**Kick-off: giant animatronic spider on a post**

Integrators who fit out haunted walks and indoor parks keep asking us for a large spider that comes alive as visitors pass. Each one goes to a single site. The integrator supplies the control box, sensor and sound, and wants a figure that is simply anchored and plugged in. We plan 20 a year.

**What it must do**
- The tail of the abdomen rises and falls by at least 150 mm, and so do both front claws, 20 times a minute. The mouthparts sweep at least 60 mm at their tips, 30 times a minute.
- It plays for up to a third of a ten-hour day.

**Size and mass**
- At most 3.0 m wide, 2.2 m long and 1.7 m high, moving parts included.
- Belly at least 850 mm above the floor; claws never closer to it than 100 mm.
- Stand within 1.1 x 0.55 m. Complete mass up to 60 kg.
- Two people can lift the figure off its stand after undoing one fastener.

**Site**
- Floor anchors are M10.
- The box gives 24 V DC, 350 W. Its four-core lead (plus, minus, trigger, sound cue) needs a panel socket for a 20 mm hole. There is no compressed air, and no mains may enter the figure.
- Damp air and some blown rain.

**Visitors**
- It is fenced, but hands get through. It must stand 100 N downward on any claw or on the abdomen, and 100 N forward on any claw or moving mouthpart.
- A front claw that meets a person should stop below 100 N.
- Fuses and electronics must be reachable without harming the skin.

**Cost**
Works cost up to EUR 4,000.

We have the usual scenic workshop: fabrication, woodworking, sculpting, casting, painting and an electronics bench. Local firms do machining, sheet work, moulding, printing and circuit boards.

## Design

Axes: x forward, y to the spider's left, z up from the floor under the post.

**1. What a hand on a claw does.** The farthest claw, second on the left, ends 1.34 m to the side of the post and 1.40 m from it in plan. The brief's 100 N there gives:
- 100 × 1.40 = 140 N m of bending at the post;
- 100 × 1.34 = 134 N m of twist;
- 100 × 1.22 = 122 N m at the root of that leg.

These loads size the steel. The weights that move ask far less.

**2. Three movements, three motors.** Powering every leg would need at least eight drives, which the cost aim rules out. Six legs are rigid. The two front legs share one yoke and one motor; their different poses hide that they move together. The abdomen and the mouthparts have a motor each. All three axes hang from the chassis, so no cable crosses a moving joint.

**3. Crank and rocker, not a motor on the hinge.** The front legs weigh about 13 N m on their axis (estimate). A wiper-type gear motor rated at 8 N m would be overloaded driving that directly, and it would need reversing and limit switches. Air cylinders lose because the site has no air. So each motor turns one way, and a crank, a link and a rocker fix the stroke.

| Drive | Crank / rocker | Swing | Weight at the crank | Motor rated / peak |
|---|---|---|---|---|
| Abdomen | 20 / 115 mm | ±10° | 12 ÷ 0.115 × 0.020 = 2.1 N m | 8 / 28 N m |
| Front legs | 20 / 145 mm | ±8° | 13 ÷ 0.145 × 0.020 = 1.8 N m | 8 / 28 N m |
| Mouthparts | 10 / 57 mm | ±10° | under 0.1 N m | 2.5 / 7 N m |

A hand on the right front claw at the top of the stroke has a 0.91 m lever. With the weight that is 104 N m, or about 0.74 kN in the link. At mid stroke, where the crank feels it most, it is about 14 N m. The worm gear has to hold this without power. For cost, the two big drives share motor, crank, link, pivot bolt, bushes and housing.

**4. Pivots that take a sideways pull.** Each big pivot is a 16 mm shoulder screw in two flanged bronze bushes, 56 mm apart between middles. The worse hip bush sees about 1.5 kN: 1,500 ÷ (16 × 17) = 5.5 MPa. A horn under the abdomen's fork and a tab ahead of the leg rocker catch those parts if a link comes off.

**5. One deck carries everything.** An 8 mm plate with two 25 mm square tubes on top is the chassis. A space frame of tubes would need a jig for every leg angle. Here the hangers, lugs and big motor plates have tabs that fit slots or open notches in the deck, and notches in the hangers set the dip of each leg socket. The laser does the measuring.

**6. Lifting off with one bolt.** A bolted flange needs several screws under the belly. Instead, a 26.9 mm spigot under the deck drops 265 mm into the 33.7 mm post.
- Bending in the spigot from the hand alone: 140,000 ÷ 1,266 mm³ = 111 MPa. The figure's own weight hangs ahead of the post and adds to this; even doubled, the stress stays below the 355 MPa yield.
- Two opposite keys sit in a slot across the top of the post and take the twist as a couple: 134 ÷ (2 × 0.0154) = 4.4 kN each, or 73 MPa on the 3 mm wall. A single key would carry twice that and pry the slotted pipe open.
- The keys have 0.3 mm of play a side, which is 26 mm at the claw. One M10 lock bolt on a flat takes it up.

**7. A slim post on a low stand.** The same bending gives 140,000 ÷ 2,042 mm³ = 69 MPa in the post, again from the hand alone. Two braces steady it sideways; a channel beam, with gussets to the post, takes the twist and the fore-and-aft load. Unanchored, the ring would tip at about 481 N × 0.225 ÷ 1.14 = 95 N on the farthest claw, so each corner has a sleeve for an M10 anchor.

**8. Legs from one pipe.** All eight cores are 21.3 × 2.6 mm S355 pipe, as are the spine and the hip bridge. At the root, 122,000 ÷ 639 mm³ = 191 MPa, before the leg's own weight. The outer screw hole leaves only about 455 mm³, but 20 mm inside the socket the bending is down to 87 N m: 191 MPa again. Each core slides 70 mm into a socket and is held by two M6 screws. It ends 70 mm inside a 250 mm claw, so the last 180 mm is soft.

**9. Soft parts by depth and number.**
- The 20 leg and hip skin halves all differ, so they are routed from foam sheet: no moulds, and a flat seam face to lie on.
- The body shells are deep and hollow. An abdomen half is 9 litres of foam in a 64 litre block, so these are poured in moulds, 25 to 30 mm thick, opening toward the seam.
- One mould serves all 160 claws a year.
- Palps and fangs are hollow PA12, printed, with a hole for the powder. At 40 fangs a year an injection mould would not pay.
- Pressed neoprene gaiters close the waist, front hips and palps.

**10. Power in, water out.** The box's lead plugs into a socket in the belly hatch, so nothing ties the figure to its stand. The board hangs above the hatch, with a fuse and a current shunt for each motor. One big motor stalled beside two running draws 7.5 + 2.5 + 1 = 11 A, or 264 W. Slots in the hatch air the bay and drain it; no fan is fitted. Frames are painted, cranks and mouth levers zinc plated, and the mouth shaft is stainless 420.

**Making**
- Laser-cut S355: deck, lugs, hangers, forks, cranks and levers. Threads and bores follow as second steps.
- Sawn stock: ring, beam, rails, sockets and braces.
- Bent pipe and rod: leg cores, hoops, ribs and stringers.
- Turned: spigot, housings, mouth sleeve, mouth shaft and lock boss.
- Bought: motors, rod ends, bushes, shoulder screws, socket, glass eyes and nylon bristles.

**Assembly**
1. Weld the stand, chassis, abdomen frame, hip yoke, belly frame and back cage. Ream the housings and forks in line, then paint.
2. Press in the bushes; hang the abdomen frame and yoke on their bolts; fit motors, cranks and links, then the mouth shaft and its drive.
3. Fit the board and leads. Turn every crank through full circles.
4. Fit the belly and hatch, then drop the spigot into the post and lock it.
5. Dress the legs, push them into their sockets and screw them.
6. Screw down the cage. Glue on palps, back, waist gaiter and abdomen halves, then cover body and legs in stretch cloth and silicone.

**Check against the brief**
- Strokes: met. Tail about 200 mm, front claws about 210 and 240 mm, mouth tips about 80 mm.
- Pace: met at the motors' rated speeds, 25 and 40 a minute.
- Envelope: met. About 2.57 m wide, 1.89 m long in motion, and under 1.5 m high with bristles.
- Ground clearance: met with no hand on the figure, missed with one. Belly 970 mm, 955 mm at its socket; underside of the abdomen about 870 mm and lowest claw about 120 mm, each at the bottom of its stroke. A 100 N hand on that claw, the left front one, lowers it by about 14 mm as the post nods and 13 mm as the leg pipe bends, to some 93 mm (estimate). That leg must be bent to end higher before release.
- Stand: met, 930 mm long and 450 mm wide before a 4° turn under the figure. Its four sleeves take the M10 anchors.
- Mass: met on an estimate of 49 kg; to be weighed.
- Lift-off: one bolt, met. The two-person lift must clear 265 mm of spigot; to be tested.
- Supply and no mains: met, 264 W with one big motor stalled; the hatch has the 20 mm socket.
- Hand loads: to be tested. The leg pipe, spigot, keys and post stay below yield as worked above; the hip yoke, abdomen, mouthparts, glued joints and the worms' holding power still need a pull test. The slim post lets the figure nod by up to about 1° under a 100 N pull on a front claw.
- Claw force below 100 N: not met near the ends of the stroke, to be tested over the rest. The controller trips at 4.4 N m on the crank (estimate). At mid stroke that is (4.4 ÷ 0.020 × 0.145 + 13) ÷ 0.765 = 59 N. Near the ends of the stroke the crank multiplies the force, and only the soft claw limits it. On the way down, with half the crank's 20 mm arm left and the left claw's lever down to 0.66 m, it is already (4.4 ÷ 0.010 × 0.145 + 13) ÷ 0.66 = 116 N. Before release, the rigid leg link must be replaced by one that gives before either claw presses with 100 N, as measured through a full turn of the crank. Its give must be short and end solid, so that the link still holds the legs under a 100 N hand, downward or forward, with the claws still 100 mm off the floor. The model still has the rigid link.
- Duty, damp air and blown rain: to be tested, with a 24-hour run and then a water spray. The shoulder screws and spring pins are only blackened, and must first be changed to stainless ones. The controller pauses if the bay passes 55 °C.
- Fuses and electronics: met for the board and its fuses, behind four hatch screws. To change a motor, the skin must be slit along its seam and closed again with silicone. The motors' parking contacts and thermal switches lie behind that skin too, so this part stays open: the integrators must be asked whether slitting will do, or the body needs a door.
- Cost: not costed, so EUR 4,000 isn't shown; parts and hours must be priced before release. Three motors, shared drives, self-locating plates and one pipe size serve it.

design.py (build123d, millimetres) builds the pieces and their assembly, and ends with product, the parts list, where each made piece names the folder of its shop programs. Part 1 of 3:

FILE: design.py
"""Giant animatronic spider on a post: x forward, y to its left, z up, the origin under the post."""

import functools
import math
from collections import namedtuple

from build123d import *


# ---------------------------------------------------------------- stock
BOX, BOX_WALL, BOX_R = 25, 2, 3  # square tube of ring and rails
CORE_D, CORE_WALL = 21.3, 2.6  # pipe of leg cores, hip bridge and spine
THIN, MEDIUM, THICK, HEAVY = 4, 6, 8, 10  # plates
CHAMFER = 0.5
CUT_PLAY = 0.3  # of a laser-cut hole round what is welded into it
CLEAR = {3: 3.4, 4: 4.5, 5: 5.5, 6: 6.6, 8: 9, 10: 11}  # ISO 273 clearance holes
PITCH = {3: 0.5, 4: 0.7, 5: 0.8, 6: 1, 8: 1.25, 10: 1.5, 12: 1.75}
TAB_DEPTH = 7  # tabs stand so far in the slots of the deck, and locate what is welded to it

# ---------------------------------------------------------------- stand
STAND_TURN = -4  # of the stand under the figure
RING_L, RING_W, RING_CORNER, RING_MITRE = 670, 450, 140, 22.5
ANCHOR_D, ANCHOR_WALL, RING_VENT, RING_VENT_X = 16, 2.5, 4, 30  # sleeves for M10 floor anchors
BEAM_W, BEAM_H, BEAM_WALL, BEAM_REAR, BEAM_FRONT = 70, 40, 4, -525, 405
POST_D, POST_WALL = 33.7, 3
GUSSET_L, GUSSET_GAP, GUSSET_TOE = 45, 8, 3  # flush with the back of the beam, on each side of the post
BRACE_D, BRACE_LEAN = 12, 30
BRACE_FOOT = (RING_W - BOX) / 2
BRACE_L = (BRACE_FOOT - POST_D / 2) / math.sin(math.radians(BRACE_LEAN))
LOCK_Z, LOCK_D, LOCK_L, LOCK_START, LOCK_BOLT = 880, 18, 15, 14, 20

# ---------------------------------------------------------------- chassis
DECK_Z = 1105
DECK_TOP = DECK_Z + THICK
RAIL_TOP = DECK_TOP + BOX
DECK = [(-32, 38), (58, 38), (84, 84), (135, 88), (155, 108), (285, 108), (285, 38), (335, 38)]  # left half
DECK_LEADS, GROMMET_D, GROMMET_BORE = (160, 66), 30, 25  # the plugs of the motor leads pass through
DECK_ACCESS_D = 17  # passes the inner screws of the hind legs and their key
SPIGOT_D, SPIGOT_WALL, SPIGOT_FOOT, SPIGOT_TOP = 26.9, 3.2, 840, 1150
SPIGOT_FLAT, SPIGOT_FLAT_W = 12.5, 12  # the lock bolt bears on it, and takes up the play in the post
KEY_L, KEY_DEPTH, KEY_SLOT, KEY_WELD = 10, 20, 6.6, 2  # two opposite keys hold the figure against turning, and don't pry the post open
KEY_SLOT_END = DECK_Z - KEY_DEPTH - 1
RAIL_REAR, RAIL_Y = -15, (SPIGOT_D + BOX) / 2
PEG_D, PEG_PITCH = 6, 40  # holes in the rail that locate the mouth motor's plate
LUG_R, LUG_FOOT, LUG_Y, LUG_TAB = 26, 307, 16, 10
MOTOR_TABS, MOTOR_TAB = (-20, 20), 16
HORN = [(-20, -38), (-52, -38), (-52, -29), (-28, -26)]  # under the fork, about the waist axis
STOP_X, STOP_L, STOP_H = 389, 18, 16
HATCH_X, HATCH_L, HATCH_W, HATCH_R, HATCH_T, HATCH_LAP = 250, 180, 150, 45, 1.5, 15
HATCH_SCREWS = [(a * 63, b * 28) for a in (-1, 1) for b in (-1, 1)]
HATCH_POST_D, HATCH_TAP, STANDOFF, STANDOFF_STUD = 10, 14, 30, 10
VENT_X, VENT_L, VENT_W, VENT_PITCH, VENTS = 20, 80, 5, 13, 6  # air the bay, and let water out
INLET_AT, INLET_D = (-36, -14), 20  # the supply socket in the hatch
BOARD_L, BOARD_W, BOARD_T, BOARD_GAP, BOARD_TAP = 104, 72, 1.6, 8, 5.5
BOARD_SCREWS = [(a * 48, b * 32) for a in (-1, 1) for b in (-1, 1)]
PLUG_X = {"supply": -36, "abdomen": -12, "legs": 12, "mouth": 36}
PLUG_Y, PLUG_L, PLUG_W, PLUG_H, PLUG_PITCH = -22, 22, 9, 22, 5.08

# ---------------------------------------------------------------- pivots and drives
PIVOT_D, PIVOT_L, PIVOT_THREAD, PIVOT_THREAD_L = 16, 90, 12, 18  # ISO 7379 shoulder screw
PIVOT_BUSH_D, PIVOT_BUSH_L, PIVOT_FLANGE_D, PIVOT_FLANGE = 22, 20, 28, 3  # ISO 2795
HOUSING_D, HOUSING_BORE, HOUSING_L = 30, 21, 73  # the flanges of the bushes stand 0.5 clear of the fork
MOUTH_SHAFT_D, MOUTH_PLAY, MOUTH_FLAT, FLAT_W, PIN_D = 12, 0.04, 5, 6, 4
BUSH_D, BUSH_L, BUSH_FLANGE_D, BUSH_FLANGE, BUSH_GRIP = 16, 16, 20, 2, 0.04  # ISO 2795
SLEEVE_D, SLEEVE_L = 22, 75
BOSS_R, EYE_R, SET_SCREW = 12, 12, 6
MOTOR_Y, CRANK_Y, ARM_Y = SPIGOT_D / 2 - MEDIUM, 30, 40  # inner faces of the big motors' plates, of their cranks, and of all rockers
MOTOR_CIRCLE, MOTOR_NOSE, MOTOR_PLATE_R = 51, 22, 36
MOTOR_SCREWS = [(MOTOR_CIRCLE / 2 * math.cos(a), MOTOR_CIRCLE / 2 * math.sin(a)) for a in map(math.radians, (60, 180, 300))]
MOTOR_SHAFT, MOTOR_TAPER, MOTOR_STUD = 12, 1 / 5, 8  # the serrated cone of a wiper motor
CRANK_R, WASHER_T = 15, 1.6
MOTOR_PLUG = (5, 56, -32)
SMALL_SCREWS = [(x, y) for x in (-12, 28) for y in (-14, 14)]  # 5840 worm gear motor
SMALL_BOX, SMALL_NOSE, SMALL_LEAD = (-20, 38, 40, 36), 14, (55, 15.5, -18)  # rear, front, width, depth
SMALL_SHAFT_D, SMALL_SHAFT_L, SMALL_FLAT = 8, 20, 3
FORK_BACK, FORK_H, ARM_R = 40, 28, 20
HIP_SEAT_R, HIP_EAR_R, HIP_BRIDGE = 29, 15, (50, 50)  # the bridge lies so far from the axis, at this angle

Linkage = namedtuple("Linkage", "pivot rocker rocker_angle link link_angle throw side motor_y motor_angle thread")
RodEnd = namedtuple("RodEnd", "head width ball ball_width reach depth spacer screw rod nut")  # ISO 12240-4, series K
ROD_ENDS = {8: RodEnd(24, 9, 16, 12, 36, 17, 5, 25, 60, 4), 6: RodEnd(20, 6.75, 12.7, 9, 30, 13, 3, 20, 45, 3)}
CRANK_SPACER, CRANK_SPACER_D = ARM_Y - CRANK_Y + ROD_ENDS[8].spacer, 16  # carries the link over the crank's nut
WAIST = Linkage((-45, 1155), 115, -3, 105, 77, 20, 1, MOTOR_Y, 35, 8)
HIPS = Linkage((343, 1035), 145, 85, 105, 172, 20, -1, MOTOR_Y, 30, 8)  # the pivot bolt slides in below the sockets
MOUTH = Linkage((420, 1118), 57, 90, 85, 180, 10, 1, 28, 0, 6)

# ---------------------------------------------------------------- body
MID_Z, SKIN = WAIST.pivot[1], 25  # seam of the shells; thickness of the foam
THORAX = [(-128, 56), (-110, 76), (-80, 94), (-45, 100), (-20, 101), (5, 117), (40, 151), (85, 186), (130, 212), (190, 240),
          (260, 251), (330, 240), (390, 212), (440, 169), (480, 116), (503, 62), (511, 12)]  # x, radius
BELLY_DEPTH, BELLY_FULL, BELLY_BLEND, BELLY_Z = 0.785, 2.6, (-20, 80), 972
FLOOR_Z, BELLY_PLATE_T = BELLY_Z + STANDOFF, 3  # the flat floor of the belly, on which its steel plate is bonded
BELLY_PLATE, BELLY_WINDOW = (160, 200, 70), (108, 80, 6)  # length, width, corner
RIB_D, FLANK_RIB_X = 8, 240
RIB_Z = FLOOR_Z + BELLY_PLATE_T + RIB_D / 2
RIBS = {"chin": (310, [(30, 38, 100), (27, 80, 153)]), "tail": (-190, [(22, 25, 60), (130, 0, 0)]),
        "flank": (60, [(67, 42, 60), (16, 43, 120)])}  # start; straight, degrees up, radius
WAIST_HOLE, WAIST_SEAT, WAIST_TILT, DRAFT = 86, 110, 10, 2
ABDOMEN_AT, ABDOMEN_TILT, ABDOMEN_FRONT, ABDOMEN_REAR, ABDOMEN_R = (-320, 0, 1178), 17, 260, 315, 235
SPINE_L, WIRE, SPOKE_D = 400, 5, 6
ABDOMEN_HOOPS = [(120, 179), (0, 208.5), (-148, 179)]  # along the axis, radius
CAGE_X, CAGE_HOOPS, CAGE_ROD, CAGE_BEND = 260, [(130, 180), (43, 220)], 6, 20
CAGE_FOOT_Y, CAGE_FOOT_W, CAGE_SCREWS, CAGE_STRINGERS = 95, 20, (168, 274), (-60, -20, 20, 60)
EYE_X, EYE_SPREAD, EYE_D, EYE_H, EYE_STEM, EYE_STEM_L = 499, 39, 44, 18, 10, 15
BRISTLE_D, BRISTLE_ROOT, BRISTLE_L, BRISTLE_CURL, BRISTLE_LEAN, BRISTLE_TURN = 1.6, 21, 70, 35, 8, 140
BRISTLE_ROWS, BRISTLE_STEP = {75: 6, 120: 7, 165: 8, 210: 9, 255: 8, 300: 9, 345: 6, 390: 5}, 13  # x: count; degrees apart
KNEE_BRISTLE_ROOT, KNEE_BRISTLE_L = 14, 50
KNEE_BRISTLES = [(-70, 20), (-40, -25), (-10, 35), (15, -20), (45, 20), (70, -35)]  # along from the knee, degrees from its crest
PALP_AT, PALP_ROLL, PALP_BEND = (433, 105), 17, 32
PALP = [(43, -55), (47, -7), (31, -6), (31, -5), (70, 0)]
PALP_GIRTH = [(0, 58), (0.3, 58), (0.5, 56), (0.7, 47), (0.88, 31), (0.97, 19), (1, 11)]
PALP_TONGUE, PALP_TONGUE_W, PALP_HOLE, PALP_NECK = 26, 12, 58, 26  # only the neck swings in the face
PALP_GAITER = (7, 115)  # from and to, along the palp
FANG_AT, FANG_LEAN, FANG_HOLE = (418, 72, 1062), (14, 14), 52
FANG = [(52, 52), (85, 49), (120, 41), (145, 31), (155, 18)]  # along, diameter
FANG_PRONG, FANG_BOW, FANG_BOW_BEND = 30, [(38, 18), (12, -7.6)], 10  # the rod that carries both fangs
PRINT_WALL, GLUE_GAP = 2.5, 0.7
GAITER_T, GAITER_LAP, GAITER_BEND = 2, 12, 5  # the skin that bridges a moving joint
WAIST_GAITER = [(6, 100), (20, 100), (33, 120), (48, 94), (60, 109), (78, 109)]  # behind the pivot, radius in the middle of the wall

# ---------------------------------------------------------------- legs
SOCKET_D, SOCKET_BORE, SOCKET_L, SOCKET_SCREWS, LEG_SCREW = 35, 22, 70, (20, 45), 30
HANGERS = {2: (32, 88), 3: (20, 82), 4: (12, 82)}  # from and to, behind the socket's mouth: each reaches in to its rail
HANGER_NOTCH, HANGER_RIM, HANGER_BACK, HANGER_TAB = 18, 10, 8, (14, 38)  # the socket lies in the notch; the tab, from the inner end
HIP_BEND, KNEE_BEND, ANKLE, HIP_SLEEVE = 100, 180, 10, 30
LEG_GIRTH = [(0, 66), (0.16, 66), (0.28, 64), (0.42, 58), (0.52, 58), (0.64, 53), (0.8, 48), (0.9, 47), (1, 38)]
HIP_HOLE, HIP_BARE = 60, 92  # only the bare core swings in the belly; its sponge starts further out
HIP_GAITER = [(10, 29), (60, 29), (68, 35), (77, 28), (86, 34), (HIP_BARE + GAITER_LAP, 34)]  # along, radius in the middle of the wall
CLAW = [(0, 38), (55, 43), (130, 38), (205, 27), (230, 21), (244, 15)]  # along, diameter
CLAW_L = 250
CLAW_SOCKET = 70  # beyond the core the claw is soft
ROOTS = {1: (370, 109, 1051, 34), 2: (285, 126, 1038, 36), 3: (195, 126, 1036, 38), 4: (108, 95, 1057, 26)}  # socket mouth, dip
Leg = namedtuple("Leg", "heading roll twist bends")  # bends: straight, then degrees up
LEGS = {
    "R1": Leg(55, -4, 42, [(110, 59), (255, -58), (100, -20), (130, -25)]),
    "L1": Leg(55, 48, -51, [(130, 26), (360, -39), (320, -25)]),
    "R2": Leg(71, 7, 0, [(125, 40), (320, -41), (310, -21)]),
    "L2": Leg(80, -13, 0, [(100, 54), (355, -42), (380, -22)]),
    "R3": Leg(102, 2, 0, [(120, 61), (280, -48), (325, -22)]),
    "L3": Leg(120, 20, 0, [(100, 61), (415, -59), (350, -24)]),
    "R4": Leg(103, 12, 0, [(145, 40), (335, -39), (310, -29)]),
    "L4": Leg(123, 17, 0, [(100, 51), (370, -53), (320, -24)]),
}
SIDE = {"L": 1, "R": -1}
BASE = (Align.CENTER, Align.CENTER, Align.MIN)
HANGING = (Align.CENTER, Align.CENTER, Align.MAX)


# ================================================================ layout
def polar(start, length, angle):
    return start[0] + length * math.cos(math.radians(angle)), start[1] + length * math.sin(math.radians(angle))


def rocker_pin(k):
    return polar(k.pivot, k.rocker, k.rocker_angle)


def motor_centre(k):
    return polar(rocker_pin(k), k.link, k.link_angle)


def crank_angle(k):
    """The crank stands at mid stroke."""
    return k.link_angle + 180 + math.degrees(math.acos(k.throw / (2 * k.link)))


def crank_pin(k):
    return polar(motor_centre(k), k.throw, crank_angle(k))


def stroke(k):
    """The rocker's swing each way, between the dead centres of the crank."""
    span = math.dist(motor_centre(k), k.pivot)
    short, middle, long = (math.degrees(math.acos((span**2 + k.rocker**2 - (k.link + n * k.throw) ** 2) / (2 * span * k.rocker))) for n in (-1, 0, 1))
    low, high = sorted(k.side * (angle - middle) for angle in (short, long))
    return [math.floor(10 * low) / 10, math.ceil(10 * high) / 10]


def across(point, y, side, angle=0):
    """At (x, z) and y out on that side, with Z pointing outward and X at an angle in the side view."""
    x, z = polar((0, 0), 1, angle)
    return Plane((point[0], side * y, point[1]), (x, 0, z), (0, side, 0)).location


def upright(point, y, thickness):
    """A plate drawn in the side view, with its middle plane at y."""
    return across(point, -y - thickness / 2, -1)


def bend_radius(angle):
    return HIP_BEND if angle > 0 else KNEE_BEND


def length(bends, tight=0):
    return sum(straight + math.radians(abs(angle)) * (tight or bend_radius(angle)) for straight, angle in bends)


def station(bends, along, tight=0):
    """The place at a distance along a line of straights and bends in XY, with X ahead."""
    here = Location()
    for straight, angle in bends:
        run, radius = min(along, straight), tight or bend_radius(angle)
        turn = min(math.degrees((along - run) / radius), abs(angle))
        centre = math.copysign(radius, angle)
        here *= Pos(run, centre) * Rot(0, 0, math.copysign(turn, angle)) * Pos(0, -centre)
        along -= run + math.radians(turn) * radius
    return here * Pos(along, 0)


def square_to(place):
    return Plane(place * Plane.YZ.location)


def spot_at(curve, x):
    """The share of a rising curve's length at which it passes x."""
    low, high = 0, 1
    for _ in range(20):
        middle = (low + high) / 2
        low, high = (middle, high) if (curve @ middle).X < x else (low, middle)
    return low


def girth(rows, share):
    """The diameter at a share of the length, on a curve through the rows."""
    curve = Edge.make_spline([Vector(1000 * s, d) for s, d in rows])
    return (curve @ spot_at(curve, 1000 * share)).Y


def hip_length(leg):
    return length(LEGS[leg].bends[:1]) + HIP_SLEEVE


def leg_length(leg):
    return length(LEGS[leg].bends) + ANKLE


def leg_station(leg, along):
    """A place on a leg's centre line; beyond the hip a front leg twists out of its first plane."""
    bends, hip = LEGS[leg].bends, hip_length(leg)
    if along < hip:
        return station(bends, along)
    rest = [(bends[1][0] - HIP_SLEEVE, bends[1][1]), *bends[2:]]
    return station(bends, hip) * Rot(LEGS[leg].twist, 0, 0) * station(rest, along - hip)


def heading(leg):
    x, y, z, _ = ROOTS[int(leg[1])]
    return Pos(x, SIDE[leg[0]] * y, z) * Rot(0, 0, SIDE[leg[0]] * LEGS[leg].heading)


def socket_place(leg):
    return heading(leg) * Rot(0, ROOTS[int(leg[1])][3], 0)


def leg_place(leg):
    return socket_place(leg) * Rot(90 + LEGS[leg].roll, 0, 0)


def skin_start(leg):
    return hip_length(leg) if LEGS[leg].twist else 0


def skin_place(leg, start):
    return leg_place(leg) * leg_station(leg, start)


def knee_bristle_places(leg):
    """On the outside of the knee, with Z pointing out."""
    hip, (thigh, angle) = LEGS[leg].bends[:2]
    knee = length([hip, (thigh, angle / 2)])
    return [leg_station(leg, knee + along) * Rot(side - 90, 0, 0) * Pos(0, 0, girth(LEG_GIRTH, (knee + along) / leg_length(leg)) / 2) * Rot(0, 0, BRISTLE_TURN * k)
            for k, (along, side) in enumerate(KNEE_BRISTLES)]


def hanger_place(leg):
    """On the rear flank of the socket, which rests on the two edges of its notch."""
    rear = SIDE[leg[0]] * (math.sqrt(SOCKET_D**2 - HANGER_NOTCH**2) + HEAVY) / 2
    return heading(leg) * Pos(0, rear + HEAVY / 2, 0) * Rot(90, 0, 0)


def way(place, direction=(0, 0, 1)):
    return (place * Pos(*direction)).position - place.position


def hip_socket_length():
    return (ROOTS[1][1] - ARM_Y - THICK) / way(socket_place("L1"), (1, 0, 0)).Y


def hip_mitre(leg):
    """The outer face of the hip plate, as the socket sees it."""
    return Plane((-hip_socket_length(), 0, 0), z_dir=way(socket_place(leg).inverse(), (0, SIDE[leg[0]], 0)))


def fang_place(side):
    x, y, z = FANG_AT
    return Pos(x, side * y, z) * Rot(180 - side * FANG_LEAN[0], 0, 0) * Rot(0, FANG_LEAN[1], 0)


def thorax_profile(wall=0, count=41):
    """Even points (x, radius) of the outline, or of the hollow that lies a wall inside it."""
    line = Edge.make_spline([Vector(*p) for p in THORAX])
    points = [line @ (k / (count - 1)) + (line % (k / (count - 1))).cross(Vector(0, 0, wall)) for k in range(count)]
    return [(p.X, p.Y) for p in points if not wall or p.Y > wall]


def on_back(x, angle):
    """On the skin of the thorax, at an angle from the crest, with Z pointing out."""
    line = Edge.make_spline([Vector(*p) for p in THORAX])
    t = spot_at(line, x)
    return Rot(90 - angle, 0, 0) * Plane(line @ t, line % t, (line % t).cross(Vector(0, 0, -1))).location


@functools.cache
def eye_places():
    return [on_back(EYE_X, side * EYE_SPREAD) for side in (-1, 1)]


@functools.cache
def bristle_places():
    spots = [(x, (k - (count - 1) / 2) * BRISTLE_STEP) for x, count in BRISTLE_ROWS.items() for k in range(count)]
    return [on_back(x, angle) * Rot(0, 0, BRISTLE_TURN * k) * Rot(BRISTLE_LEAN, 0, 0) for k, (x, angle) in enumerate(spots)]


def thorax_stringer():
    """Height of the centre, radius and half angle of a rod that lies inside the two pairs of hoops."""
    (b, q), (a, p) = CAGE_HOOPS
    centre = (b * b + q * q - a * a - p * p) / (2 * (q - p))
    return centre, math.hypot(b, q - centre) - CAGE_ROD, math.degrees(math.atan2(b, q - centre)) + 2


def abdomen_stringer():
    """The arc through the three hoops: centre, radius, and the angles of its ends."""
    arc = Edge.make_three_point_arc(*[Vector(*p) for p in ABDOMEN_HOOPS])
    centre = arc.arc_center
    first, last = (math.degrees(math.atan2(r - centre.Y, x - centre.X)) for x, r in ABDOMEN_HOOPS[::2])
    return (centre.X, centre.Y), arc.radius - WIRE, first - 1, last + 1


# ================================================================ stand
def box_tube(span, mitre=0):
    """Square tube along X, about its middle; span is its longer face, which looks to +Y."""
    with BuildPart() as tube:
        with BuildSketch(Plane.YZ):
            RectangleRounded(BOX, BOX, BOX_R)
            RectangleRounded(BOX - 2 * BOX_WALL, BOX - 2 * BOX_WALL, BOX_R - BOX_WALL, mode=Mode.SUBTRACT)
        extrude(amount=span / 2, both=True)
        for end in (-1, 1) if mitre else ():
            split(bisect_by=Plane((end * span / 2, BOX / 2, 0), z_dir=(-end, math.tan(math.radians(mitre)), 0)))
    return tube.part


def pipe(d, wall, start, end):
    with BuildPart() as tube:
        with BuildSketch(Plane.XY.offset(start)):
            Circle(d / 2)
            if wall:
                Circle(d / 2 - wall, mode=Mode.SUBTRACT)
        extrude(amount=end - start)
    return tube.part


def bore(start, direction, d, depth):
    """A drilled hole, to be taken from the part in hand."""
    return Solid.make_cylinder(d / 2, depth, Plane(start, z_dir=direction))


RING_SPANS = {"side": RING_L - 2 * RING_CORNER, "end": RING_W - 2 * RING_CORNER, "corner": RING_CORNER * math.sqrt(2)}


def make_ring_side():
    return box_tube(RING_SPANS["side"], RING_MITRE)


def make_ring_end():
    return box_tube(RING_SPANS["end"], RING_MITRE)


def make_ring_corner():
    with BuildPart() as corner:
        add(box_tube(RING_SPANS["corner"], RING_MITRE))
        Hole((ANCHOR_D + CUT_PLAY) / 2)
        add(bore((RING_VENT_X, 0, 0), (0, 0, -1), RING_VENT, BOX), mode=Mode.SUBTRACT)
    return corner.part


def make_anchor_sleeve():
    """Welded flush into a corner of the ring; it takes the clamp of an M10 floor anchor off the thin tube."""
    return pipe(ANCHOR_D, ANCHOR_WALL, -BOX / 2, BOX / 2)


def make_beam():
    """Drawn on its back."""
    with BuildPart() as beam:
        with BuildSketch(Plane.YZ.offset(BEAM_REAR)):
            Rectangle(BEAM_W, BEAM_H, align=(Align.CENTER, Align.MIN))
            with Locations((0, BEAM_WALL)):
                Rectangle(BEAM_W - 2 * BEAM_WALL, BEAM_H, align=(Align.CENTER, Align.MIN), mode=Mode.SUBTRACT)
        extrude(amount=BEAM_FRONT - BEAM_REAR)
    return beam.part


def make_post():
    with BuildPart() as post:
        add(pipe(POST_D, POST_WALL, 0, DECK_Z))
        add(bore((0, 0, LOCK_Z), (0, -1, 0), LOCK_D + CUT_PLAY, POST_D), mode=Mode.SUBTRACT)
        with BuildSketch(Plane.YZ):
            with Locations((0, DECK_Z)):
                SlotCenterToCenter(2 * (DECK_Z - KEY_SLOT_END), KEY_SLOT, rotation=90)
        extrude(amount=POST_D, both=True, mode=Mode.SUBTRACT)
    return post.part


def make_post_gusset():
    """Leads the twist of the post into the back of the beam."""
    r = POST_D / 2
    with BuildPart() as gusset:
        with BuildSketch():
            Polygon((GUSSET_GAP, 0), (r + GUSSET_TOE, 0), (GUSSET_L, r - GUSSET_TOE), (GUSSET_L, r), (GUSSET_GAP, r), align=None)
            Circle(r, mode=Mode.SUBTRACT)
        extrude(amount=MEDIUM)
    return gusset.part


def make_brace():
    with BuildPart() as brace:
        add(pipe(BRACE_D, 0, -BRACE_D, BRACE_L + BRACE_D))
        split(bisect_by=Plane((0, 0, 0), z_dir=(-math.tan(math.radians(BRACE_LEAN)), 0, 1)))
        split(bisect_by=Plane((0, 0, BRACE_L), z_dir=(-math.tan(math.radians(90 - BRACE_LEAN)), 0, -1)))
    return brace.part


def make_lock_boss():
    with BuildPart() as boss:
        Cylinder(LOCK_D / 2, LOCK_L, align=BASE)
        chamfer(boss.edges().filter_by(GeomType.CIRCLE).sort_by(Axis.Z)[-1], CHAMFER)
        Hole(10 / 2)  # M10
    return boss.part


# ================================================================ chassis
CAGE_HOLES = [(x, side * CAGE_FOOT_Y) for x in CAGE_SCREWS for side in (-1, 1)]
BOARD_HOLES = [(HATCH_X + x, y) for x, y in BOARD_SCREWS]
POST_HOLES = [(HATCH_X + x, y) for x, y in HATCH_SCREWS]
FIXED_LEGS = [leg for leg in LEGS if leg[1] != "1"]


def deck_slots():
    """(place, length, width) of the tabs of hangers, motor plates and lugs; those of the lugs lie in open notches."""
    slots = [(Pos(DECK[0][0], 0), 2 * LUG_TAB, THICK), *[(Pos(DECK[-1][0], side * LUG_Y), 2 * LUG_TAB, MEDIUM) for side in (-1, 1)]]
    slots += [(Pos(motor_centre(k)[0] + x, k.side * (MOTOR_Y + MEDIUM / 2)), MOTOR_TAB, MEDIUM) for k in (WAIST, HIPS) for x in MOTOR_TABS]
    for leg in FIXED_LEGS:
        middle = (hanger_place(leg) * Pos(sum(HANGER_TAB) / 2 - HANGERS[int(leg[1])][1], 0, HEAVY / 2)).position
        slots.append((Pos(middle.X, middle.Y) * Rot(0, 0, SIDE[leg[0]] * LEGS[leg].heading), HANGER_TAB[1] - HANGER_TAB[0], HEAVY))
    return slots


def deck_access(leg):
    """Where the line of a leg's inner screw passes the deck."""
    screw = socket_place(leg) * Pos(-SOCKET_SCREWS[1], 0, 0)
    spot = Axis(screw.position, way(screw)).intersect(Plane.XY.offset(DECK_Z + THICK / 2))
    return spot.X, spot.Y


def make_deck():
    with BuildPart() as deck:
        with BuildSketch() as outline:
            Polygon(*[(x, -y) for x, y in DECK], *DECK[::-1], align=None)
            fillet(outline.vertices(), MEDIUM)
            Circle((SPIGOT_D + CUT_PLAY) / 2, mode=Mode.SUBTRACT)
            with Locations(*[deck_access(leg) for leg in FIXED_LEGS[4:]]):
                Circle(DECK_ACCESS_D / 2, mode=Mode.SUBTRACT)
            with Locations(DECK_LEADS):
                Circle(GROMMET_D / 2, mode=Mode.SUBTRACT)
            with Locations(*POST_HOLES):
                Circle((HATCH_POST_D + CUT_PLAY) / 2, mode=Mode.SUBTRACT)
            for place, span, width in deck_slots():
                with Locations(place):
                    Rectangle(span + CUT_PLAY, width + CUT_PLAY, mode=Mode.SUBTRACT)
        extrude(amount=THICK)
        with Locations(*CAGE_HOLES):
            Hole(6 / 2)  # M6
        with Locations(*BOARD_HOLES):  # M3, blind from below, as the rails lie over them
            Cylinder(3 / 2, BOARD_TAP, align=BASE, mode=Mode.SUBTRACT)
            Cylinder((3 - PITCH[3]) / 2, BOARD_TAP + 2 * PITCH[3], align=BASE, mode=Mode.SUBTRACT)
    return deck.part


def make_spigot():
    with BuildPart() as spigot:
        add(pipe(SPIGOT_D, SPIGOT_WALL, 0, SPIGOT_TOP - SPIGOT_FOOT))
        chamfer(spigot.edges().filter_by(GeomType.CIRCLE), 2 * CHAMFER)  # leads into the post
        with Locations((0, -SPIGOT_FLAT, LOCK_Z - SPIGOT_FOOT)):
            Box(SPIGOT_D, SPIGOT_D, SPIGOT_FLAT_W, align=(Align.CENTER, Align.MAX, Align.CENTER), mode=Mode.SUBTRACT)
    return spigot.part


def make_post_key(weld=KEY_WELD):
    """Its welds to the spigot lie in the chamfers and are dressed flush, so that it enters the post's slot."""
    with BuildPart() as key:
        with BuildSketch() as outline:
            Rectangle(KEY_L, KEY_DEPTH, align=(Align.MIN, Align.MAX))
            chamfer(outline.vertices().group_by(Axis.Y)[0].sort_by(Axis.X)[-1], 3)
        extrude(amount=MEDIUM)
        if weld:
            chamfer(key.edges().filter_by(Axis.Y).group_by(Axis.X)[0], weld)
    return key.part


RAIL_L = MOUTH.pivot[0] - SLEEVE_D / 2 - RAIL_REAR


PEG_HOLES = [(motor_centre(MOUTH)[0] + sum(SMALL_BOX[:2]) / 2 + end * PEG_PITCH / 2 - RAIL_REAR - RAIL_L / 2, MOUTH.motor_y + THIN / 2 - RAIL_Y) for end in (-1, 1)]


def make_rail():
    with BuildPart() as rail:
        add(box_tube(RAIL_L))
        with Locations(*PEG_HOLES):
            Cylinder(PEG_D / 2, BOX, align=BASE, mode=Mode.SUBTRACT)
    return rail.part


def hull(*circles):
    """The outline round two circles ((x, y), radius), of true arcs and tangents."""
    (a, p), (b, q) = circles
    angle = math.degrees(math.atan2(b[1] - a[1], b[0] - a[0]))
    flank = math.degrees(math.acos((p - q) / math.dist(a, b)))
    with BuildSketch(mode=Mode.PRIVATE) as shape:
        with BuildLine():
            first = ThreePointArc(polar(a, p, angle + flank), polar(a, p, angle + 180), polar(a, p, angle - flank))
            second = ThreePointArc(polar(b, q, angle - flank), polar(b, q, angle), polar(b, q, angle + flank))
            Line(first @ 1, second @ 0)
            Line(second @ 1, first @ 0)
        make_face()
    return shape.sketch


def make_waist_lug():
    """Stands on the deck behind the spigot; its horn catches the abdomen if the link comes off."""
    front, floor = -WAIST.pivot[0] - SPIGOT_D / 2, DECK_TOP - MID_Z
    with BuildPart() as lug:
        with BuildSketch():
            Circle(LUG_R)
            Polygon((front, 0), (0, 0), *HORN[::-1], (0, floor), (front, floor), align=None)
            with Locations((DECK[0][0] - WAIST.pivot[0], floor)):
                Rectangle(LUG_TAB, TAB_DEPTH, align=(Align.MIN, Align.MAX))
            Circle((HOUSING_D + CUT_PLAY) / 2, mode=Mode.SUBTRACT)
        extrude(amount=THICK)
    return lug.part


def make_hip_lug():
    top, rear, front = DECK_Z - HIPS.pivot[1], LUG_FOOT - HIPS.pivot[0], DECK[-1][0] - HIPS.pivot[0]
    with BuildPart() as lug:
        with BuildSketch():
            Circle(LUG_R)
            Polygon(polar((0, 0), LUG_R, 45), (front, top), (rear, top), polar((0, 0), LUG_R, 195), align=None)
            with Locations((front, top)):
                Rectangle(LUG_TAB, TAB_DEPTH, align=(Align.MAX, Align.MIN))
            Circle((HOUSING_D + CUT_PLAY) / 2, mode=Mode.SUBTRACT)
        extrude(amount=MEDIUM)
    return lug.part


def make_stop_tab():
    """Catches the rocker of the front legs if its link comes off."""
    with BuildPart() as tab:
        with BuildSketch() as outline:
            Rectangle(STOP_L, STOP_H, align=(Align.MIN, Align.CENTER))
            fillet(outline.vertices().group_by(Axis.X)[-1], 3)
        extrude(amount=MEDIUM)
    return tab.part


def motor_plate(k):
    """Stands in two slots of the deck, and lies against the inner flank of its rail."""
    drop = motor_centre(k)[1] - DECK_TOP
    with BuildPart() as plate:
        with BuildSketch():
            Circle(MOTOR_PLATE_R)
            Rectangle(2 * MOTOR_PLATE_R, drop, align=(Align.CENTER, Align.MAX))
            with Locations(*[(x, -drop) for x in MOTOR_TABS]):
                Rectangle(MOTOR_TAB, TAB_DEPTH, align=(Align.CENTER, Align.MAX))
            Circle(MOTOR_NOSE / 2 + CUT_PLAY, mode=Mode.SUBTRACT)
            with Locations(*[Rot(0, 0, k.motor_angle) * Pos(x, y) for x, y in MOTOR_SCREWS]):
                Circle(CLEAR[6] / 2, mode=Mode.SUBTRACT)
        extrude(amount=MEDIUM)
    return plate.part


def make_waist_motor_plate():
    return motor_plate(WAIST)


def make_hip_motor_plate():
    return motor_plate(HIPS)


def make_mouth_motor_plate():
    rear, front, width, _ = SMALL_BOX
    with BuildPart() as plate:
        with BuildSketch() as outline:
            with Locations((rear, width / 2 + 2)):
                Rectangle(front - rear, motor_centre(MOUTH)[1] - RAIL_TOP + width / 2 + 2, align=(Align.MIN, Align.MAX))
            fillet(outline.vertices().group_by(Axis.Y)[-1], MEDIUM)
            with Locations(((rear + front) / 2, RAIL_TOP - motor_centre(MOUTH)[1])), GridLocations(PEG_PITCH, 0, 2, 1):
                Rectangle(THIN, THIN, align=(Align.CENTER, Align.MAX))
            Circle(SMALL_NOSE / 2 + CUT_PLAY, mode=Mode.SUBTRACT)
            with Locations(*SMALL_SCREWS):
                Circle(CLEAR[4] / 2, mode=Mode.SUBTRACT)
        extrude(amount=THIN)
    return plate.part


def hanger(pair):
    """Drawn about the mouth of its socket. The notch sets the socket's dip and its end; the tab sets the heading."""
    (outer, inner), (*_, z, dip) = HANGERS[pair], ROOTS[pair]
    top, rim, axis = DECK_Z - z, HANGER_NOTCH / 2 + HANGER_RIM, Rot(0, 0, -dip)
    saddle = [(axis * Pos(-back, up)).position for back, up in ((SOCKET_L + HANGER_RIM, -rim), (HANGER_BACK, -rim), (HANGER_BACK, rim))]
    with BuildPart() as plate:
        with BuildSketch():
            Polygon((-outer, top), (-inner, top), (-inner, top - HANGER_RIM), *saddle, align=None)
            with Locations((HANGER_TAB[0] - inner, top)):
                Rectangle(HANGER_TAB[1] - HANGER_TAB[0], TAB_DEPTH, align=Align.MIN)
            with Locations(axis):
                Rectangle(2 * SOCKET_L, HANGER_NOTCH, mode=Mode.SUBTRACT)
        extrude(amount=HEAVY)
    return plate.part


def make_side_hanger():
    return hanger(2)


def make_middle_hanger():
    return hanger(3)


def make_hind_hanger():
    return hanger(4)


def make_leg_socket(hip=None):
    """The mouth at the origin, two M6 holes on top. A hip socket is mitred to lie on its plate."""
    with BuildPart() as socket:
        with BuildSketch(Plane.YZ):
            Circle(SOCKET_D / 2)
            Circle(SOCKET_BORE / 2, mode=Mode.SUBTRACT)
        extrude(amount=-(hip_socket_length() + SOCKET_D if hip else SOCKET_L))
        if hip:
            split(bisect_by=hip_mitre(hip))
        for back in SOCKET_SCREWS:
            add(bore((-back, 0, 0), (0, 0, 1), 6, SOCKET_D), mode=Mode.SUBTRACT)
    return socket.part


HATCH_POST_L = DECK_TOP - FLOOR_Z - BELLY_PLATE_T


def make_hatch_post():
    """Stands in a hole of the deck, up against the rail."""
    with BuildPart() as post:
        Cylinder(HATCH_POST_D / 2, HATCH_POST_L, align=BASE)
        Cylinder(5 / 2, HATCH_TAP, align=BASE, mode=Mode.SUBTRACT)  # M5
        Cylinder((5 - PITCH[5]) / 2, HATCH_TAP + 3, align=BASE, mode=Mode.SUBTRACT)
    return post.part


def make_hatch():
    with BuildPart() as hatch:
        with BuildSketch():
            RectangleRounded(HATCH_L, HATCH_W, HATCH_R)
            with Locations(*HATCH_SCREWS):
                Circle(CLEAR[5] / 2, mode=Mode.SUBTRACT)
            with Locations(INLET_AT):
                Circle((INLET_D + CUT_PLAY) / 2, mode=Mode.SUBTRACT)
            with Locations((VENT_X, 0)), GridLocations(VENT_PITCH, 0, VENTS, 1):
                SlotOverall(VENT_L, VENT_W, rotation=90, mode=Mode.SUBTRACT)
        extrude(amount=HATCH_T)
    return hatch.part


def make_board():
    with BuildPart() as board:
        with BuildSketch():
            Rectangle(BOARD_L, BOARD_W)
            with Locations(*BOARD_SCREWS):
                Circle(3.2 / 2, mode=Mode.SUBTRACT)
        extrude(amount=BOARD_T)
    return board.part


# ================================================================ pivots and linkages
def make_bearing_housing():
    with BuildPart() as housing:
        Cylinder(HOUSING_D / 2, HOUSING_L)
        Hole(PIVOT_BUSH_D / 2)  # H7, for the bushes
        chamfer(housing.edges().filter_by(GeomType.CIRCLE), CHAMFER)
    return housing.part


def fork_arm(rocker, eye):
    """eye: the hole for the pivot bolt, reamed for its shoulder or tapped for its thread, in line after welding."""
    with BuildPart() as arm:
        with BuildSketch():
            Circle(ARM_R)
            Rectangle(FORK_BACK + THICK, FORK_H, align=(Align.MAX, Align.CENTER))
            if rocker:
                add(hull(((0, 0), ARM_R), (rocker, EYE_R)))
        extrude(amount=THICK)
        Hole(eye / 2)
        if rocker:
            with Locations(rocker):
                Hole(8 / 2)  # M8
    return arm.part


def make_fork_arm():
    return fork_arm(None, PIVOT_THREAD)


def make_waist_rocker():
    return fork_arm(polar((0, 0), WAIST.rocker, WAIST.rocker_angle), PIVOT_D)


def make_fork_bridge():
    with BuildPart() as bridge:
        with BuildSketch():
            Rectangle(FORK_H, 2 * ARM_Y)
        extrude(amount=THICK)
    return bridge.part


def hip_plate(rocker, eye):
    seat = (socket_place("L1") * Pos(-hip_socket_length(), 0, 0)).position
    with BuildPart() as plate:
        with BuildSketch():
            add(hull(((0, 0), ARM_R + 2), ((seat.X - HIPS.pivot[0], seat.Z - HIPS.pivot[1]), HIP_SEAT_R)))
            add(hull(((0, 0), ARM_R + 2), (polar((0, 0), *HIP_BRIDGE), HIP_EAR_R)))
            if rocker:
                add(hull(((0, 0), ARM_R + 2), (rocker, EYE_R)))
        extrude(amount=THICK)
        Hole(eye / 2)
        if rocker:
            with Locations(rocker):
                Hole(8 / 2)  # M8
    return plate.part


def make_hip_plate():
    return hip_plate(None, PIVOT_D)


def make_hip_rocker():
    return hip_plate(polar((0, 0), HIPS.rocker, HIPS.rocker_angle), PIVOT_THREAD)


def make_hip_bridge():
    """Ties the two front legs together, so that the pivot bolt carries no torque."""
    return pipe(CORE_D, CORE_WALL, -ARM_Y, ARM_Y)


def make_crank():
    """The nut draws it onto the motor's cone, whose serrations bite into the soft bore."""
    with BuildPart() as crank:
        with BuildSketch():
            add(hull(((0, 0), CRANK_R), ((WAIST.throw, 0), EYE_R)))
        extrude(amount=THICK)
        Cone(MOTOR_SHAFT / 2, (MOTOR_SHAFT - MOTOR_TAPER * THICK) / 2, THICK, align=BASE, mode=Mode.SUBTRACT)
        with Locations((WAIST.throw, 0)):
            Hole(8 / 2)  # M8
    return crank.part


def make_mouth_sleeve():
    with BuildPart() as sleeve:
        Cylinder(SLEEVE_D / 2, SLEEVE_L)
        Hole(BUSH_D / 2)  # H7, for the bushes
        chamfer(sleeve.edges().filter_by(GeomType.CIRCLE), CHAMFER)
    return sleeve.part


MOUTH_SHAFT_L = 2 * (PALP_AT[1] + THICK)
LEVER_Y = ARM_Y + THICK / 2


def make_mouth_shaft():
    """Cross holes for the pins of the rocker and the palp arms; a flat on which the collar sets the end play."""
    with BuildPart() as shaft:
        Cylinder((MOUTH_SHAFT_D - MOUTH_PLAY) / 2, MOUTH_SHAFT_L)
        chamfer(shaft.edges().filter_by(GeomType.CIRCLE), CHAMFER)
        with Locations((MOUTH_FLAT, 0, -LEVER_Y)):
            Box(MOUTH_SHAFT_D, MOUTH_SHAFT_D, FLAT_W, align=(Align.MIN, Align.CENTER, Align.CENTER), mode=Mode.SUBTRACT)
        with Locations(Pos(0, 0, LEVER_Y) * Rot(90, 0, 0), *[Pos(0, 0, side * PALP_AT[1]) * Rot(0, 90, 0) for side in (-1, 1)]):
            Cylinder(PIN_D / 2, 2 * MOUTH_SHAFT_D, mode=Mode.SUBTRACT)
    return shaft.part


def small_lever(outline, d, pinned, eye=0):
    """A lever on a shaft of that diameter, held by a cross pin or by an M4 set screw; eye: where its M6 hole lies."""
    with BuildPart() as lever:
        extrude(outline, THICK)
        Hole(d / 2)
        if pinned:
            add(bore((0, 2 * BOSS_R, THICK / 2), (0, -1, 0), PIN_D, 4 * BOSS_R), mode=Mode.SUBTRACT)
        else:
            add(bore((0, 0, THICK / 2), (-1, 0, 0), 4, 2 * BOSS_R), mode=Mode.SUBTRACT)
        if eye:
            with Locations((eye, 0)):
                Hole(6 / 2)
    return lever.part


def make_mouth_crank():
    return small_lever(hull(((0, 0), BOSS_R), ((MOUTH.throw, 0), THICK)), SMALL_SHAFT_D, False, MOUTH.throw)


def make_mouth_rocker():
    return small_lever(hull(((0, 0), BOSS_R), ((MOUTH.rocker, 0), THICK)), MOUTH_SHAFT_D, True, MOUTH.rocker)


def make_mouth_collar():
    with BuildSketch() as outline:
        Circle(BOSS_R)
    return small_lever(outline.sketch, MOUTH_SHAFT_D, False)


def make_palp_arm():
    with BuildSketch() as outline:
        Circle(BOSS_R)
        Rectangle(PALP_AT[0] - MOUTH.pivot[0] + PALP_TONGUE, PALP_TONGUE_W, align=(Align.MIN, Align.CENTER))
    return small_lever(outline.sketch, MOUTH_SHAFT_D, True)


# ================================================================ cages
def bent_rod(d, path):
    with BuildPart() as rod:
        with BuildSketch(Plane(path @ 0, z_dir=path % 0)):
            Circle(d / 2)
        sweep(path=path)
    return rod.part


def make_spine():
    return pipe(CORE_D, CORE_WALL, 0, SPINE_L)


def make_abdomen_hoop(radius):
    with BuildPart() as hoop:
        Torus(radius, WIRE / 2)
    return hoop.part


def spoke_length(radius):
    return 2 * radius + WIRE  # it crosses the hoop at both ends


def make_spoke(radius):
    return pipe(SPOKE_D, 0, -spoke_length(radius) / 2, spoke_length(radius) / 2)


def make_abdomen_stringer():
    centre, radius, first, last = abdomen_stringer()
    with BuildLine() as path:
        CenterArc(centre, radius, first, last - first)
    return bent_rod(WIRE, path.wire())


HOOP_DROP = MID_Z - DECK_TOP - THIN - CAGE_ROD / 2
HOOP_END = CAGE_FOOT_Y - CAGE_FOOT_W / 2


def make_thorax_hoop(radius):
    with BuildLine() as path:
        FilletPolyline((HOOP_END, -HOOP_DROP), (radius, -HOOP_DROP), (radius, 0), radius=CAGE_BEND)
        CenterArc((0, 0), radius, 0, 180)
        FilletPolyline((-radius, 0), (-radius, -HOOP_DROP), (-HOOP_END, -HOOP_DROP), radius=CAGE_BEND)
    return bent_rod(CAGE_ROD, path.wire())


def make_thorax_stringer():
    centre, radius, half = thorax_stringer()
    with BuildLine() as path:
        CenterArc((0, centre), radius, 90 - half, 2 * half)
    return bent_rod(CAGE_ROD, path.wire())


def make_cage_foot():
    with BuildPart() as foot:
        with BuildSketch():
            RectangleRounded(2 * (CAGE_HOOPS[0][0] + THICK), CAGE_FOOT_W, 3)
            with Locations(*[(x - CAGE_X, 0) for x in CAGE_SCREWS]):
                Circle(CLEAR[6] / 2, mode=Mode.SUBTRACT)
        extrude(amount=THIN)
    return foot.part


def make_belly_plate():
    """The belly is bonded to it and to its ribs; the board comes out through its window."""
    with BuildPart() as plate:
        with BuildSketch():
            RectangleRounded(*BELLY_PLATE)
            RectangleRounded(*BELLY_WINDOW, mode=Mode.SUBTRACT)
            with Locations(*HATCH_SCREWS):
                Circle(CLEAR[5] / 2, mode=Mode.SUBTRACT)
        extrude(amount=BELLY_PLATE_T)
    return plate.part


def rib_path(name):
    """From the belly plate outward, up the inside of the belly."""
    start, runs = RIBS[name]
    here, ahead = Vector(start, 0), Vector(1, 0)
    with BuildLine() as path:
        for straight, angle, radius in runs:
            here = Line(here, here + ahead * straight) @ 1
            if angle:
                arc = JernArc(here, ahead, radius, angle)
                here, ahead = arc @ 1, arc % 1
    return path.wire()


def make_rib(name):
    return bent_rod(RIB_D, rib_path(name))


def fang_plane():
    """Holds the axes of both fangs, with X across the head."""
    axis = way(fang_place(1))
    return Plane((FANG_AT[0], 0, FANG_AT[2]), (0, 1, 0), (-axis.Z, 0, axis.X))


def fang_bow_path():
    prong = [fang_plane().to_local_coords((fang_place(1) * Pos(0, 0, along)).position) for along in (FANG_PRONG, -FANG_BOW[0][1])]
    half = [*[(p.X, p.Y) for p in prong], (FANG_BOW[0][0], prong[1].Y), FANG_BOW[1]]
    with BuildLine() as path:
        FilletPolyline(*half, *[(-x, y) for x, y in half[::-1]], radius=FANG_BOW_BEND)
    return path.wire()


def make_fang_bow():
    """Lies across the chin rib; a fang is glued on each end."""
    return bent_rod(RIB_D, fang_bow_path())


@functools.cache
def thorax_form(up, wall=0):
    """The back (up = 1) or the belly (-1), or its hollow. The back is round; the belly is shallower and fuller under the legs."""
    rays = [polar((0, 0), 1, up * 15 * k) for k in range(13)]
    with BuildPart() as form:
        for x, radius in thorax_profile(wall):
            t = min(max((x - BELLY_BLEND[0]) / (BELLY_BLEND[1] - BELLY_BLEND[0]), 0), 1) if up < 0 else 0
            t = t * t * (3 - 2 * t)
            depth, full = (radius + wall) * (1 + (BELLY_DEPTH - 1) * t) - wall, 2 + (BELLY_FULL - 2) * t
            points = [Vector(radius * c, depth * s) / (abs(c) ** full + abs(s) ** full) ** (1 / full) for c, s in rays]
            rise = Vector(0, up * depth * math.pi / (len(rays) - 1))  # the sides stand upright at the seam
            with BuildSketch(Plane.YZ.offset(x)):
                with BuildLine():
                    add(Edge.make_spline(points, [rise, -rise], parameters=list(range(len(rays))), scale=False))
                    Line(points[-1], points[0])
                make_face()
        loft()
        if up < 0:
            split(bisect_by=Plane.XY.offset((FLOOR_Z if wall else BELLY_Z) - MID_Z))
    return form.part


def waist_opening():
    return bore((THORAX[0][0] - SKIN, 0, 0), (1, 0, 0), WAIST_HOLE, 3 * SKIN)


def hatch_opening():
    with BuildPart() as opening:
        with BuildSketch(Plane.XY.offset(BELLY_Z - MID_Z)):
            with Locations((HATCH_X, 0)):
                RectangleRounded(HATCH_L - 2 * HATCH_LAP, HATCH_W - 2 * HATCH_LAP, HATCH_R - HATCH_LAP)
        extrude(amount=2 * SKIN, taper=-DRAFT)
    return opening.part


def belly_holes():
    """(start, direction, diameter, depth) of the holes for legs, fangs, palps and post."""
    down = Pos(0, 0, -MID_Z)
    holes = [((down * socket_place(leg) * Pos(130, 0, 0)).position, way(socket_place(leg), (-1, 0, 0)), HIP_HOLE if leg[1] == "1" else LEG_GIRTH[0][1], 165) for leg in LEGS]
    holes += [((down * fang_place(side) * Pos(0, 0, 90)).position, -way(fang_place(side)), FANG_HOLE, 125) for side in (-1, 1)]
    holes += [(Vector(THORAX[-1][0], side * PALP_AT[1], MOUTH.pivot[1] - MID_Z), Vector(-1, 0, 0), PALP_HOLE, 115) for side in (-1, 1)]
    return holes + [(Vector(0, 0, -140), Vector(0, 0, 1), 34, 100)]


def back_holes():
    holes = [((p * Pos(0, 0, 1)).position, -way(p), EYE_STEM, EYE_STEM_L + 4) for p in eye_places()]
    return holes + [((p * Pos(0, 0, 0.5)).position, -way(p), BRISTLE_D, BRISTLE_ROOT + 1) for p in bristle_places()]


def make_back_shell():
    with BuildPart() as shell:
        add(thorax_form(1))
        add(thorax_form(1, SKIN), mode=Mode.SUBTRACT)
        add(waist_opening(), mode=Mode.SUBTRACT)
        add([bore(*hole) for hole in back_holes()], mode=Mode.SUBTRACT)
    return shell.part


def make_belly_shell():
    with BuildPart() as shell:
        add(thorax_form(-1))
        for tool in (thorax_form(-1, SKIN), waist_opening(), hatch_opening(), *[bore(*hole) for hole in belly_holes()]):
            add(tool, mode=Mode.SUBTRACT)
    return shell.part


ABDOMEN = Pos(*ABDOMEN_AT) * Rot(0, -ABDOMEN_TILT, 0) * Rot(90, 0, 0)
NECK = Pos(WAIST.pivot[0], 0, MID_Z) * Rot(0, WAIST_TILT, 0) * Rot(0, 0, 180)  # X points from the pivot into the abdomen


def abdomen_form(wall=0):
    """The right half of the egg, or its hollow."""
    with BuildPart() as form:
        with BuildSketch():
            with BuildLine():
                EllipticalCenterArc((0, 0), ABDOMEN_FRONT - wall, ABDOMEN_R - wall, start_angle=0, arc_size=90)
                EllipticalCenterArc((0, 0), ABDOMEN_REAR - wall, ABDOMEN_R - wall, start_angle=90, arc_size=90)
                Line((wall - ABDOMEN_REAR, 0), (ABDOMEN_FRONT - wall, 0))
            make_face()
        revolve(axis=Axis.X, revolution_arc=180)
    return form.part


def waist_seat():
    """The abdomen laps over the ball at the tail of the thorax; the gaiter is glued into this opening."""
    neck = ABDOMEN.inverse() * NECK
    return bore(neck.position, way(neck, (1, 0, 0)), 2 * WAIST_SEAT, WAIST_SEAT)


def make_right_abdomen_shell():
    with BuildPart() as shell:
        add(abdomen_form())
        add(abdomen_form(SKIN), mode=Mode.SUBTRACT)
        add(waist_seat(), mode=Mode.SUBTRACT)
    return shell.part


def make_left_abdomen_shell():
    with BuildPart() as shell:
        add(make_right_abdomen_shell())
        mirror(about=Plane.XY, mode=Mode.REPLACE)
    return shell.part


# ================================================================ gaiters: the slack skin over the moving joints, moulded apart and glued at both cuffs
def gaiter(rows, part="wall", arc=360):
    """A sleeve about X through rows (along, radius); or all that lies within its "outside" or "inside"."""
    with BuildLine() as middle:
        FilletPolyline(*rows, radius=GAITER_BEND)
    inside, outside = sorted((middle.wire().offset_2d(GAITER_T / 2, side=side, closed=False) for side in (Side.LEFT, Side.RIGHT)), key=lambda w: w.center().Y)
    axis = Wire([Edge.make_line((rows[0][0], 0), (rows[-1][0], 0))])
    first, second = {"wall": (inside, outside), "inside": (axis, inside), "outside": (axis, outside)}[part]
    with BuildPart() as sleeve:
        with BuildSketch():
            with BuildLine():
                add([first, second])
                for end in (0, -1):
                    Line(first.vertices().sort_by(Axis.X)[end], second.vertices().sort_by(Axis.X)[end])
            make_face()
        revolve(axis=Axis.X, revolution_arc=arc)
    return sleeve.part


def make_waist_gaiter():
    """One half."""
    return gaiter(WAIST_GAITER, arc=180)


def make_hip_gaiter():
    return gaiter(HIP_GAITER)


def palp_tube(first, last, d, wall=0):
    """Along the first bend of the palp."""
    bend = [PALP[0][0] + length([(0, PALP[0][1])], PALP_BEND) * k / 2 for k in range(3)]
    spots = [station(PALP, along, PALP_BEND).position for along in (first, *bend, last)]
    with BuildLine() as path:
        Line(*spots[:2])
        ThreePointArc(*spots[1:4])
        Line(*spots[3:])
    with BuildPart() as tube:
        with BuildSketch(Plane.YZ.offset(first)):
            Circle(d / 2)
            if wall:
                Circle(d / 2 - wall, mode=Mode.SUBTRACT)
        sweep(path=path.wire())
    return tube.part


def make_palp_gaiter():
    return palp_tube(*PALP_GAITER, PALP_HOLE, GAITER_T)


# ================================================================ legs and mouthparts
def core_holes(leg):
    """The way that the socket's screws come from, as the rolled core sees it."""
    return way(Rot(-90 - LEGS[leg].roll, 0, 0))

def make_leg_core(leg):
    """Bent pipe. Each screw passes one wall and presses on the other."""
    with BuildLine() as path:
        along, last = 0, (-SOCKET_L, 0, 0)
        for straight, angle in LEGS[leg].bends:
            arc = [leg_station(leg, along + straight + length([(0, angle)]) * k / 2).position for k in range(3)]
            Line(last, arc[0])
            ThreePointArc(*arc)
            along, last = along + length([(straight, angle)]), arc[2]
        Line(last, leg_station(leg, leg_length(leg) + CLAW_SOCKET).position)
    with BuildPart() as core:
        with BuildSketch(Plane.YZ.offset(-SOCKET_L)):
            Circle(CORE_D / 2)
            Circle(CORE_D / 2 - CORE_WALL, mode=Mode.SUBTRACT)
        sweep(path=path.wire())
        chamfer([e for e in core.faces().filter_by(GeomType.PLANE).edges() if e.radius > CORE_D / 2 - 1], CHAMFER)
        for back in SOCKET_SCREWS:
            add(bore((-back, 0, 0), core_holes(leg), CLEAR[6], CORE_D), mode=Mode.SUBTRACT)
    return core.part


def half_skin(leg, start, end, side):
    """Half of the sponge between two places on a leg, grooved for the core; side 1 is the half toward +Z."""
    count, origin = max(round((end - start) / 20), 20), leg_station(leg, start).inverse()
    places = [start + (end - start - 1e-6) * math.sin(math.pi / 2 * k / count) ** 2 for k in range(count + 1)]  # closer toward the ends
    radii = [girth(LEG_GIRTH, along / leg_length(leg)) / 2 for along in places]
    groove = CORE_D / 2
    with BuildPart() as skin:
        for along, r in zip(places, radii):
            with BuildSketch(square_to(origin * leg_station(leg, along))):
                with BuildLine():
                    ThreePointArc((r, 0), (0, side * r), (-r, 0))
                    Line((-r, 0), (-groove, 0))
                    ThreePointArc((-groove, 0), (0, side * groove), (groove, 0))
                    Line((groove, 0), (r, 0))
                make_face()
        loft()
    return skin.part


def knee_holes(leg, side):
    """(start, direction, diameter, depth) for the bristles in one half of a leg's sponge."""
    places = [leg_station(leg, skin_start(leg)).inverse() * p for p in knee_bristle_places(leg)]
    return [((p * Pos(0, 0, 0.5)).position, -way(p), BRISTLE_D, KNEE_BRISTLE_ROOT + 1) for p in places if side * p.position.Z > 0]


def make_leg_skin(leg, side):
    with BuildPart() as skin:
        add(half_skin(leg, skin_start(leg), leg_length(leg), side))
        add([bore(*hole) for hole in knee_holes(leg, side)], mode=Mode.SUBTRACT)
    return skin.part


def make_hip_skin(leg, side):
    """Elastic sponge round the moving hip of a front leg."""
    return half_skin(leg, HIP_BARE, hip_length(leg), side)


def make_claw(hollow=True):
    """Soft sponge with a round tip, glued over the end of the core."""
    outside = [(d / 2, z) for z, d in CLAW]
    with BuildPart() as claw:
        with BuildSketch(Plane.XZ):
            with BuildLine():
                Spline(*outside)
                RadiusArc(outside[-1], (0, CLAW_L), -(outside[-1][0] ** 2 + (CLAW_L - CLAW[-1][0]) ** 2) / (2 * (CLAW_L - CLAW[-1][0])))
                Polyline((0, CLAW_L), (0, 0), outside[0])
            make_face()
        revolve(axis=Axis.Z)
        if hollow:
            Cylinder((CORE_D + GLUE_GAP) / 2, CLAW_SOCKET, align=BASE, mode=Mode.SUBTRACT)
    return claw.part


def make_fang():
    """Hollow; its root is glued into the belly and over a prong of the fang bow, and the powder leaves through the floor of that seat."""
    r, seat, outlet, boss = FANG_HOLE / 2, (RIB_D + GLUE_GAP) / 2, RIB_D / 2 - 1, FANG_PRONG + PRINT_WALL
    outside = [(d / 2, z) for z, d in FANG]
    inside = [(radius - PRINT_WALL, z) for radius, z in outside[:-1]]
    with BuildPart() as fang:
        with BuildSketch(Plane.XZ):
            with BuildLine():
                Spline(*outside)
                Polyline(outside[-1], (0, outside[-1][1]), (0, inside[-1][1]), inside[-1])
                Spline(*inside[::-1])
                Polyline(inside[0], (r - PRINT_WALL, 2 * PRINT_WALL), (seat + 2 * PRINT_WALL, 2 * PRINT_WALL), (seat + PRINT_WALL, boss), (outlet, boss),
                         (outlet, FANG_PRONG), (seat, FANG_PRONG), (seat, 1), (seat + 1, 0), (r - 1, 0), (r, 1), outside[0])
            make_face()
        revolve(axis=Axis.Z)
    return fang.part


def palp_form(first, last, wall):
    places = [first + (last - first) * k / 20 for k in range(21)]
    radii = [girth(PALP_GIRTH, along / length(PALP, PALP_BEND)) / 2 - wall for along in places]
    with BuildPart() as form:
        for along, r in zip(places, radii):
            with BuildSketch(square_to(station(PALP, along, PALP_BEND))):
                Circle(r)
        loft()
    return form.part


def make_palp(side):
    """A red mouthpart, splayed to its side. The gaiter is glued on its spigot, and the arm's tongue into its slim neck."""
    span, shoulder = length(PALP, PALP_BEND), PALP_GAITER[1]
    root = station(PALP, shoulder - GAITER_LAP, PALP_BEND)
    outside, inside = palp_form(shoulder, span, 0), palp_form(shoulder + PRINT_WALL, span - 12, PRINT_WALL)
    neck = palp_tube(0, shoulder - GAITER_LAP, PALP_NECK)
    with BuildPart() as palp:
        add(bore(root.position, way(root, (1, 0, 0)), PALP_HOLE - 2 * GAITER_T, GAITER_LAP))
        add([neck, outside])
        add(inside, mode=Mode.SUBTRACT)
        with BuildSketch(Plane.YZ):
            Rectangle(PALP_TONGUE_W + GLUE_GAP, THICK + GLUE_GAP, rotation=-side * PALP_ROLL)
        extrude(amount=PALP_TONGUE, mode=Mode.SUBTRACT)
        add(bore((root * Pos(0, PALP_NECK / 2 + 6, 0)).position, way(root, (1, 0, 0)), 7, GAITER_LAP + 2 * PRINT_WALL), mode=Mode.SUBTRACT)  # lets the powder out
    return palp.part


# ================================================================ bought parts
def make_cap_screw(d, span):
    """ISO 4762."""
    head, key = {4: (7, 3), 6: (10, 5), 8: (13, 6)}[d]
    with BuildPart() as screw:
        Cylinder(d / 2, span, align=HANGING)
        chamfer(screw.edges().sort_by(Axis.Z)[0], 0.6)
        Cylinder(head / 2, d, align=BASE)
        with BuildSketch(Plane.XY.offset(d)):
            RegularPolygon(key / 2, 6, major_radius=False)
        extrude(amount=-0.55 * d, mode=Mode.SUBTRACT)
    return screw.part


def make_round_screw(d, span, head, high):
    """ISO 7380 and ISO 7045."""
    with BuildPart() as screw:
        Cylinder(head / 2, high, align=BASE)
        fillet(screw.edges().sort_by(Axis.Z)[-1], 0.7 * high)
        Cylinder(d / 2, span, align=HANGING)
        with BuildSketch(Plane.XY.offset(high)):
            RegularPolygon(0.3 * d, 6, major_radius=False)
        extrude(amount=-high / 2, mode=Mode.SUBTRACT)
    return screw.part


def make_nut(d, flats, high):
    with BuildPart() as nut:
        with BuildSketch():
            RegularPolygon(flats / 2, 6, major_radius=False)
            if d:
                Circle(d / 2, mode=Mode.SUBTRACT)
        extrude(amount=high)
    return nut.part


def make_lock_nut():
    """ISO 7040."""
    with BuildPart() as nut:
        add(make_nut(0, 13, 6.8))
        Cylinder(12.2 / 2, 9.2, align=BASE)
        Hole(MOTOR_STUD / 2)
    return nut.part


def make_spring_pin():
    """ISO 8752, as it sits in its hole."""
    with BuildPart() as pin:
        add(pipe(PIN_D + 0.04, 0.8, -BOSS_R, BOSS_R))
        chamfer([e for e in pin.edges().filter_by(GeomType.CIRCLE) if e.radius > PIN_D / 2], 0.3)
    return pin.part
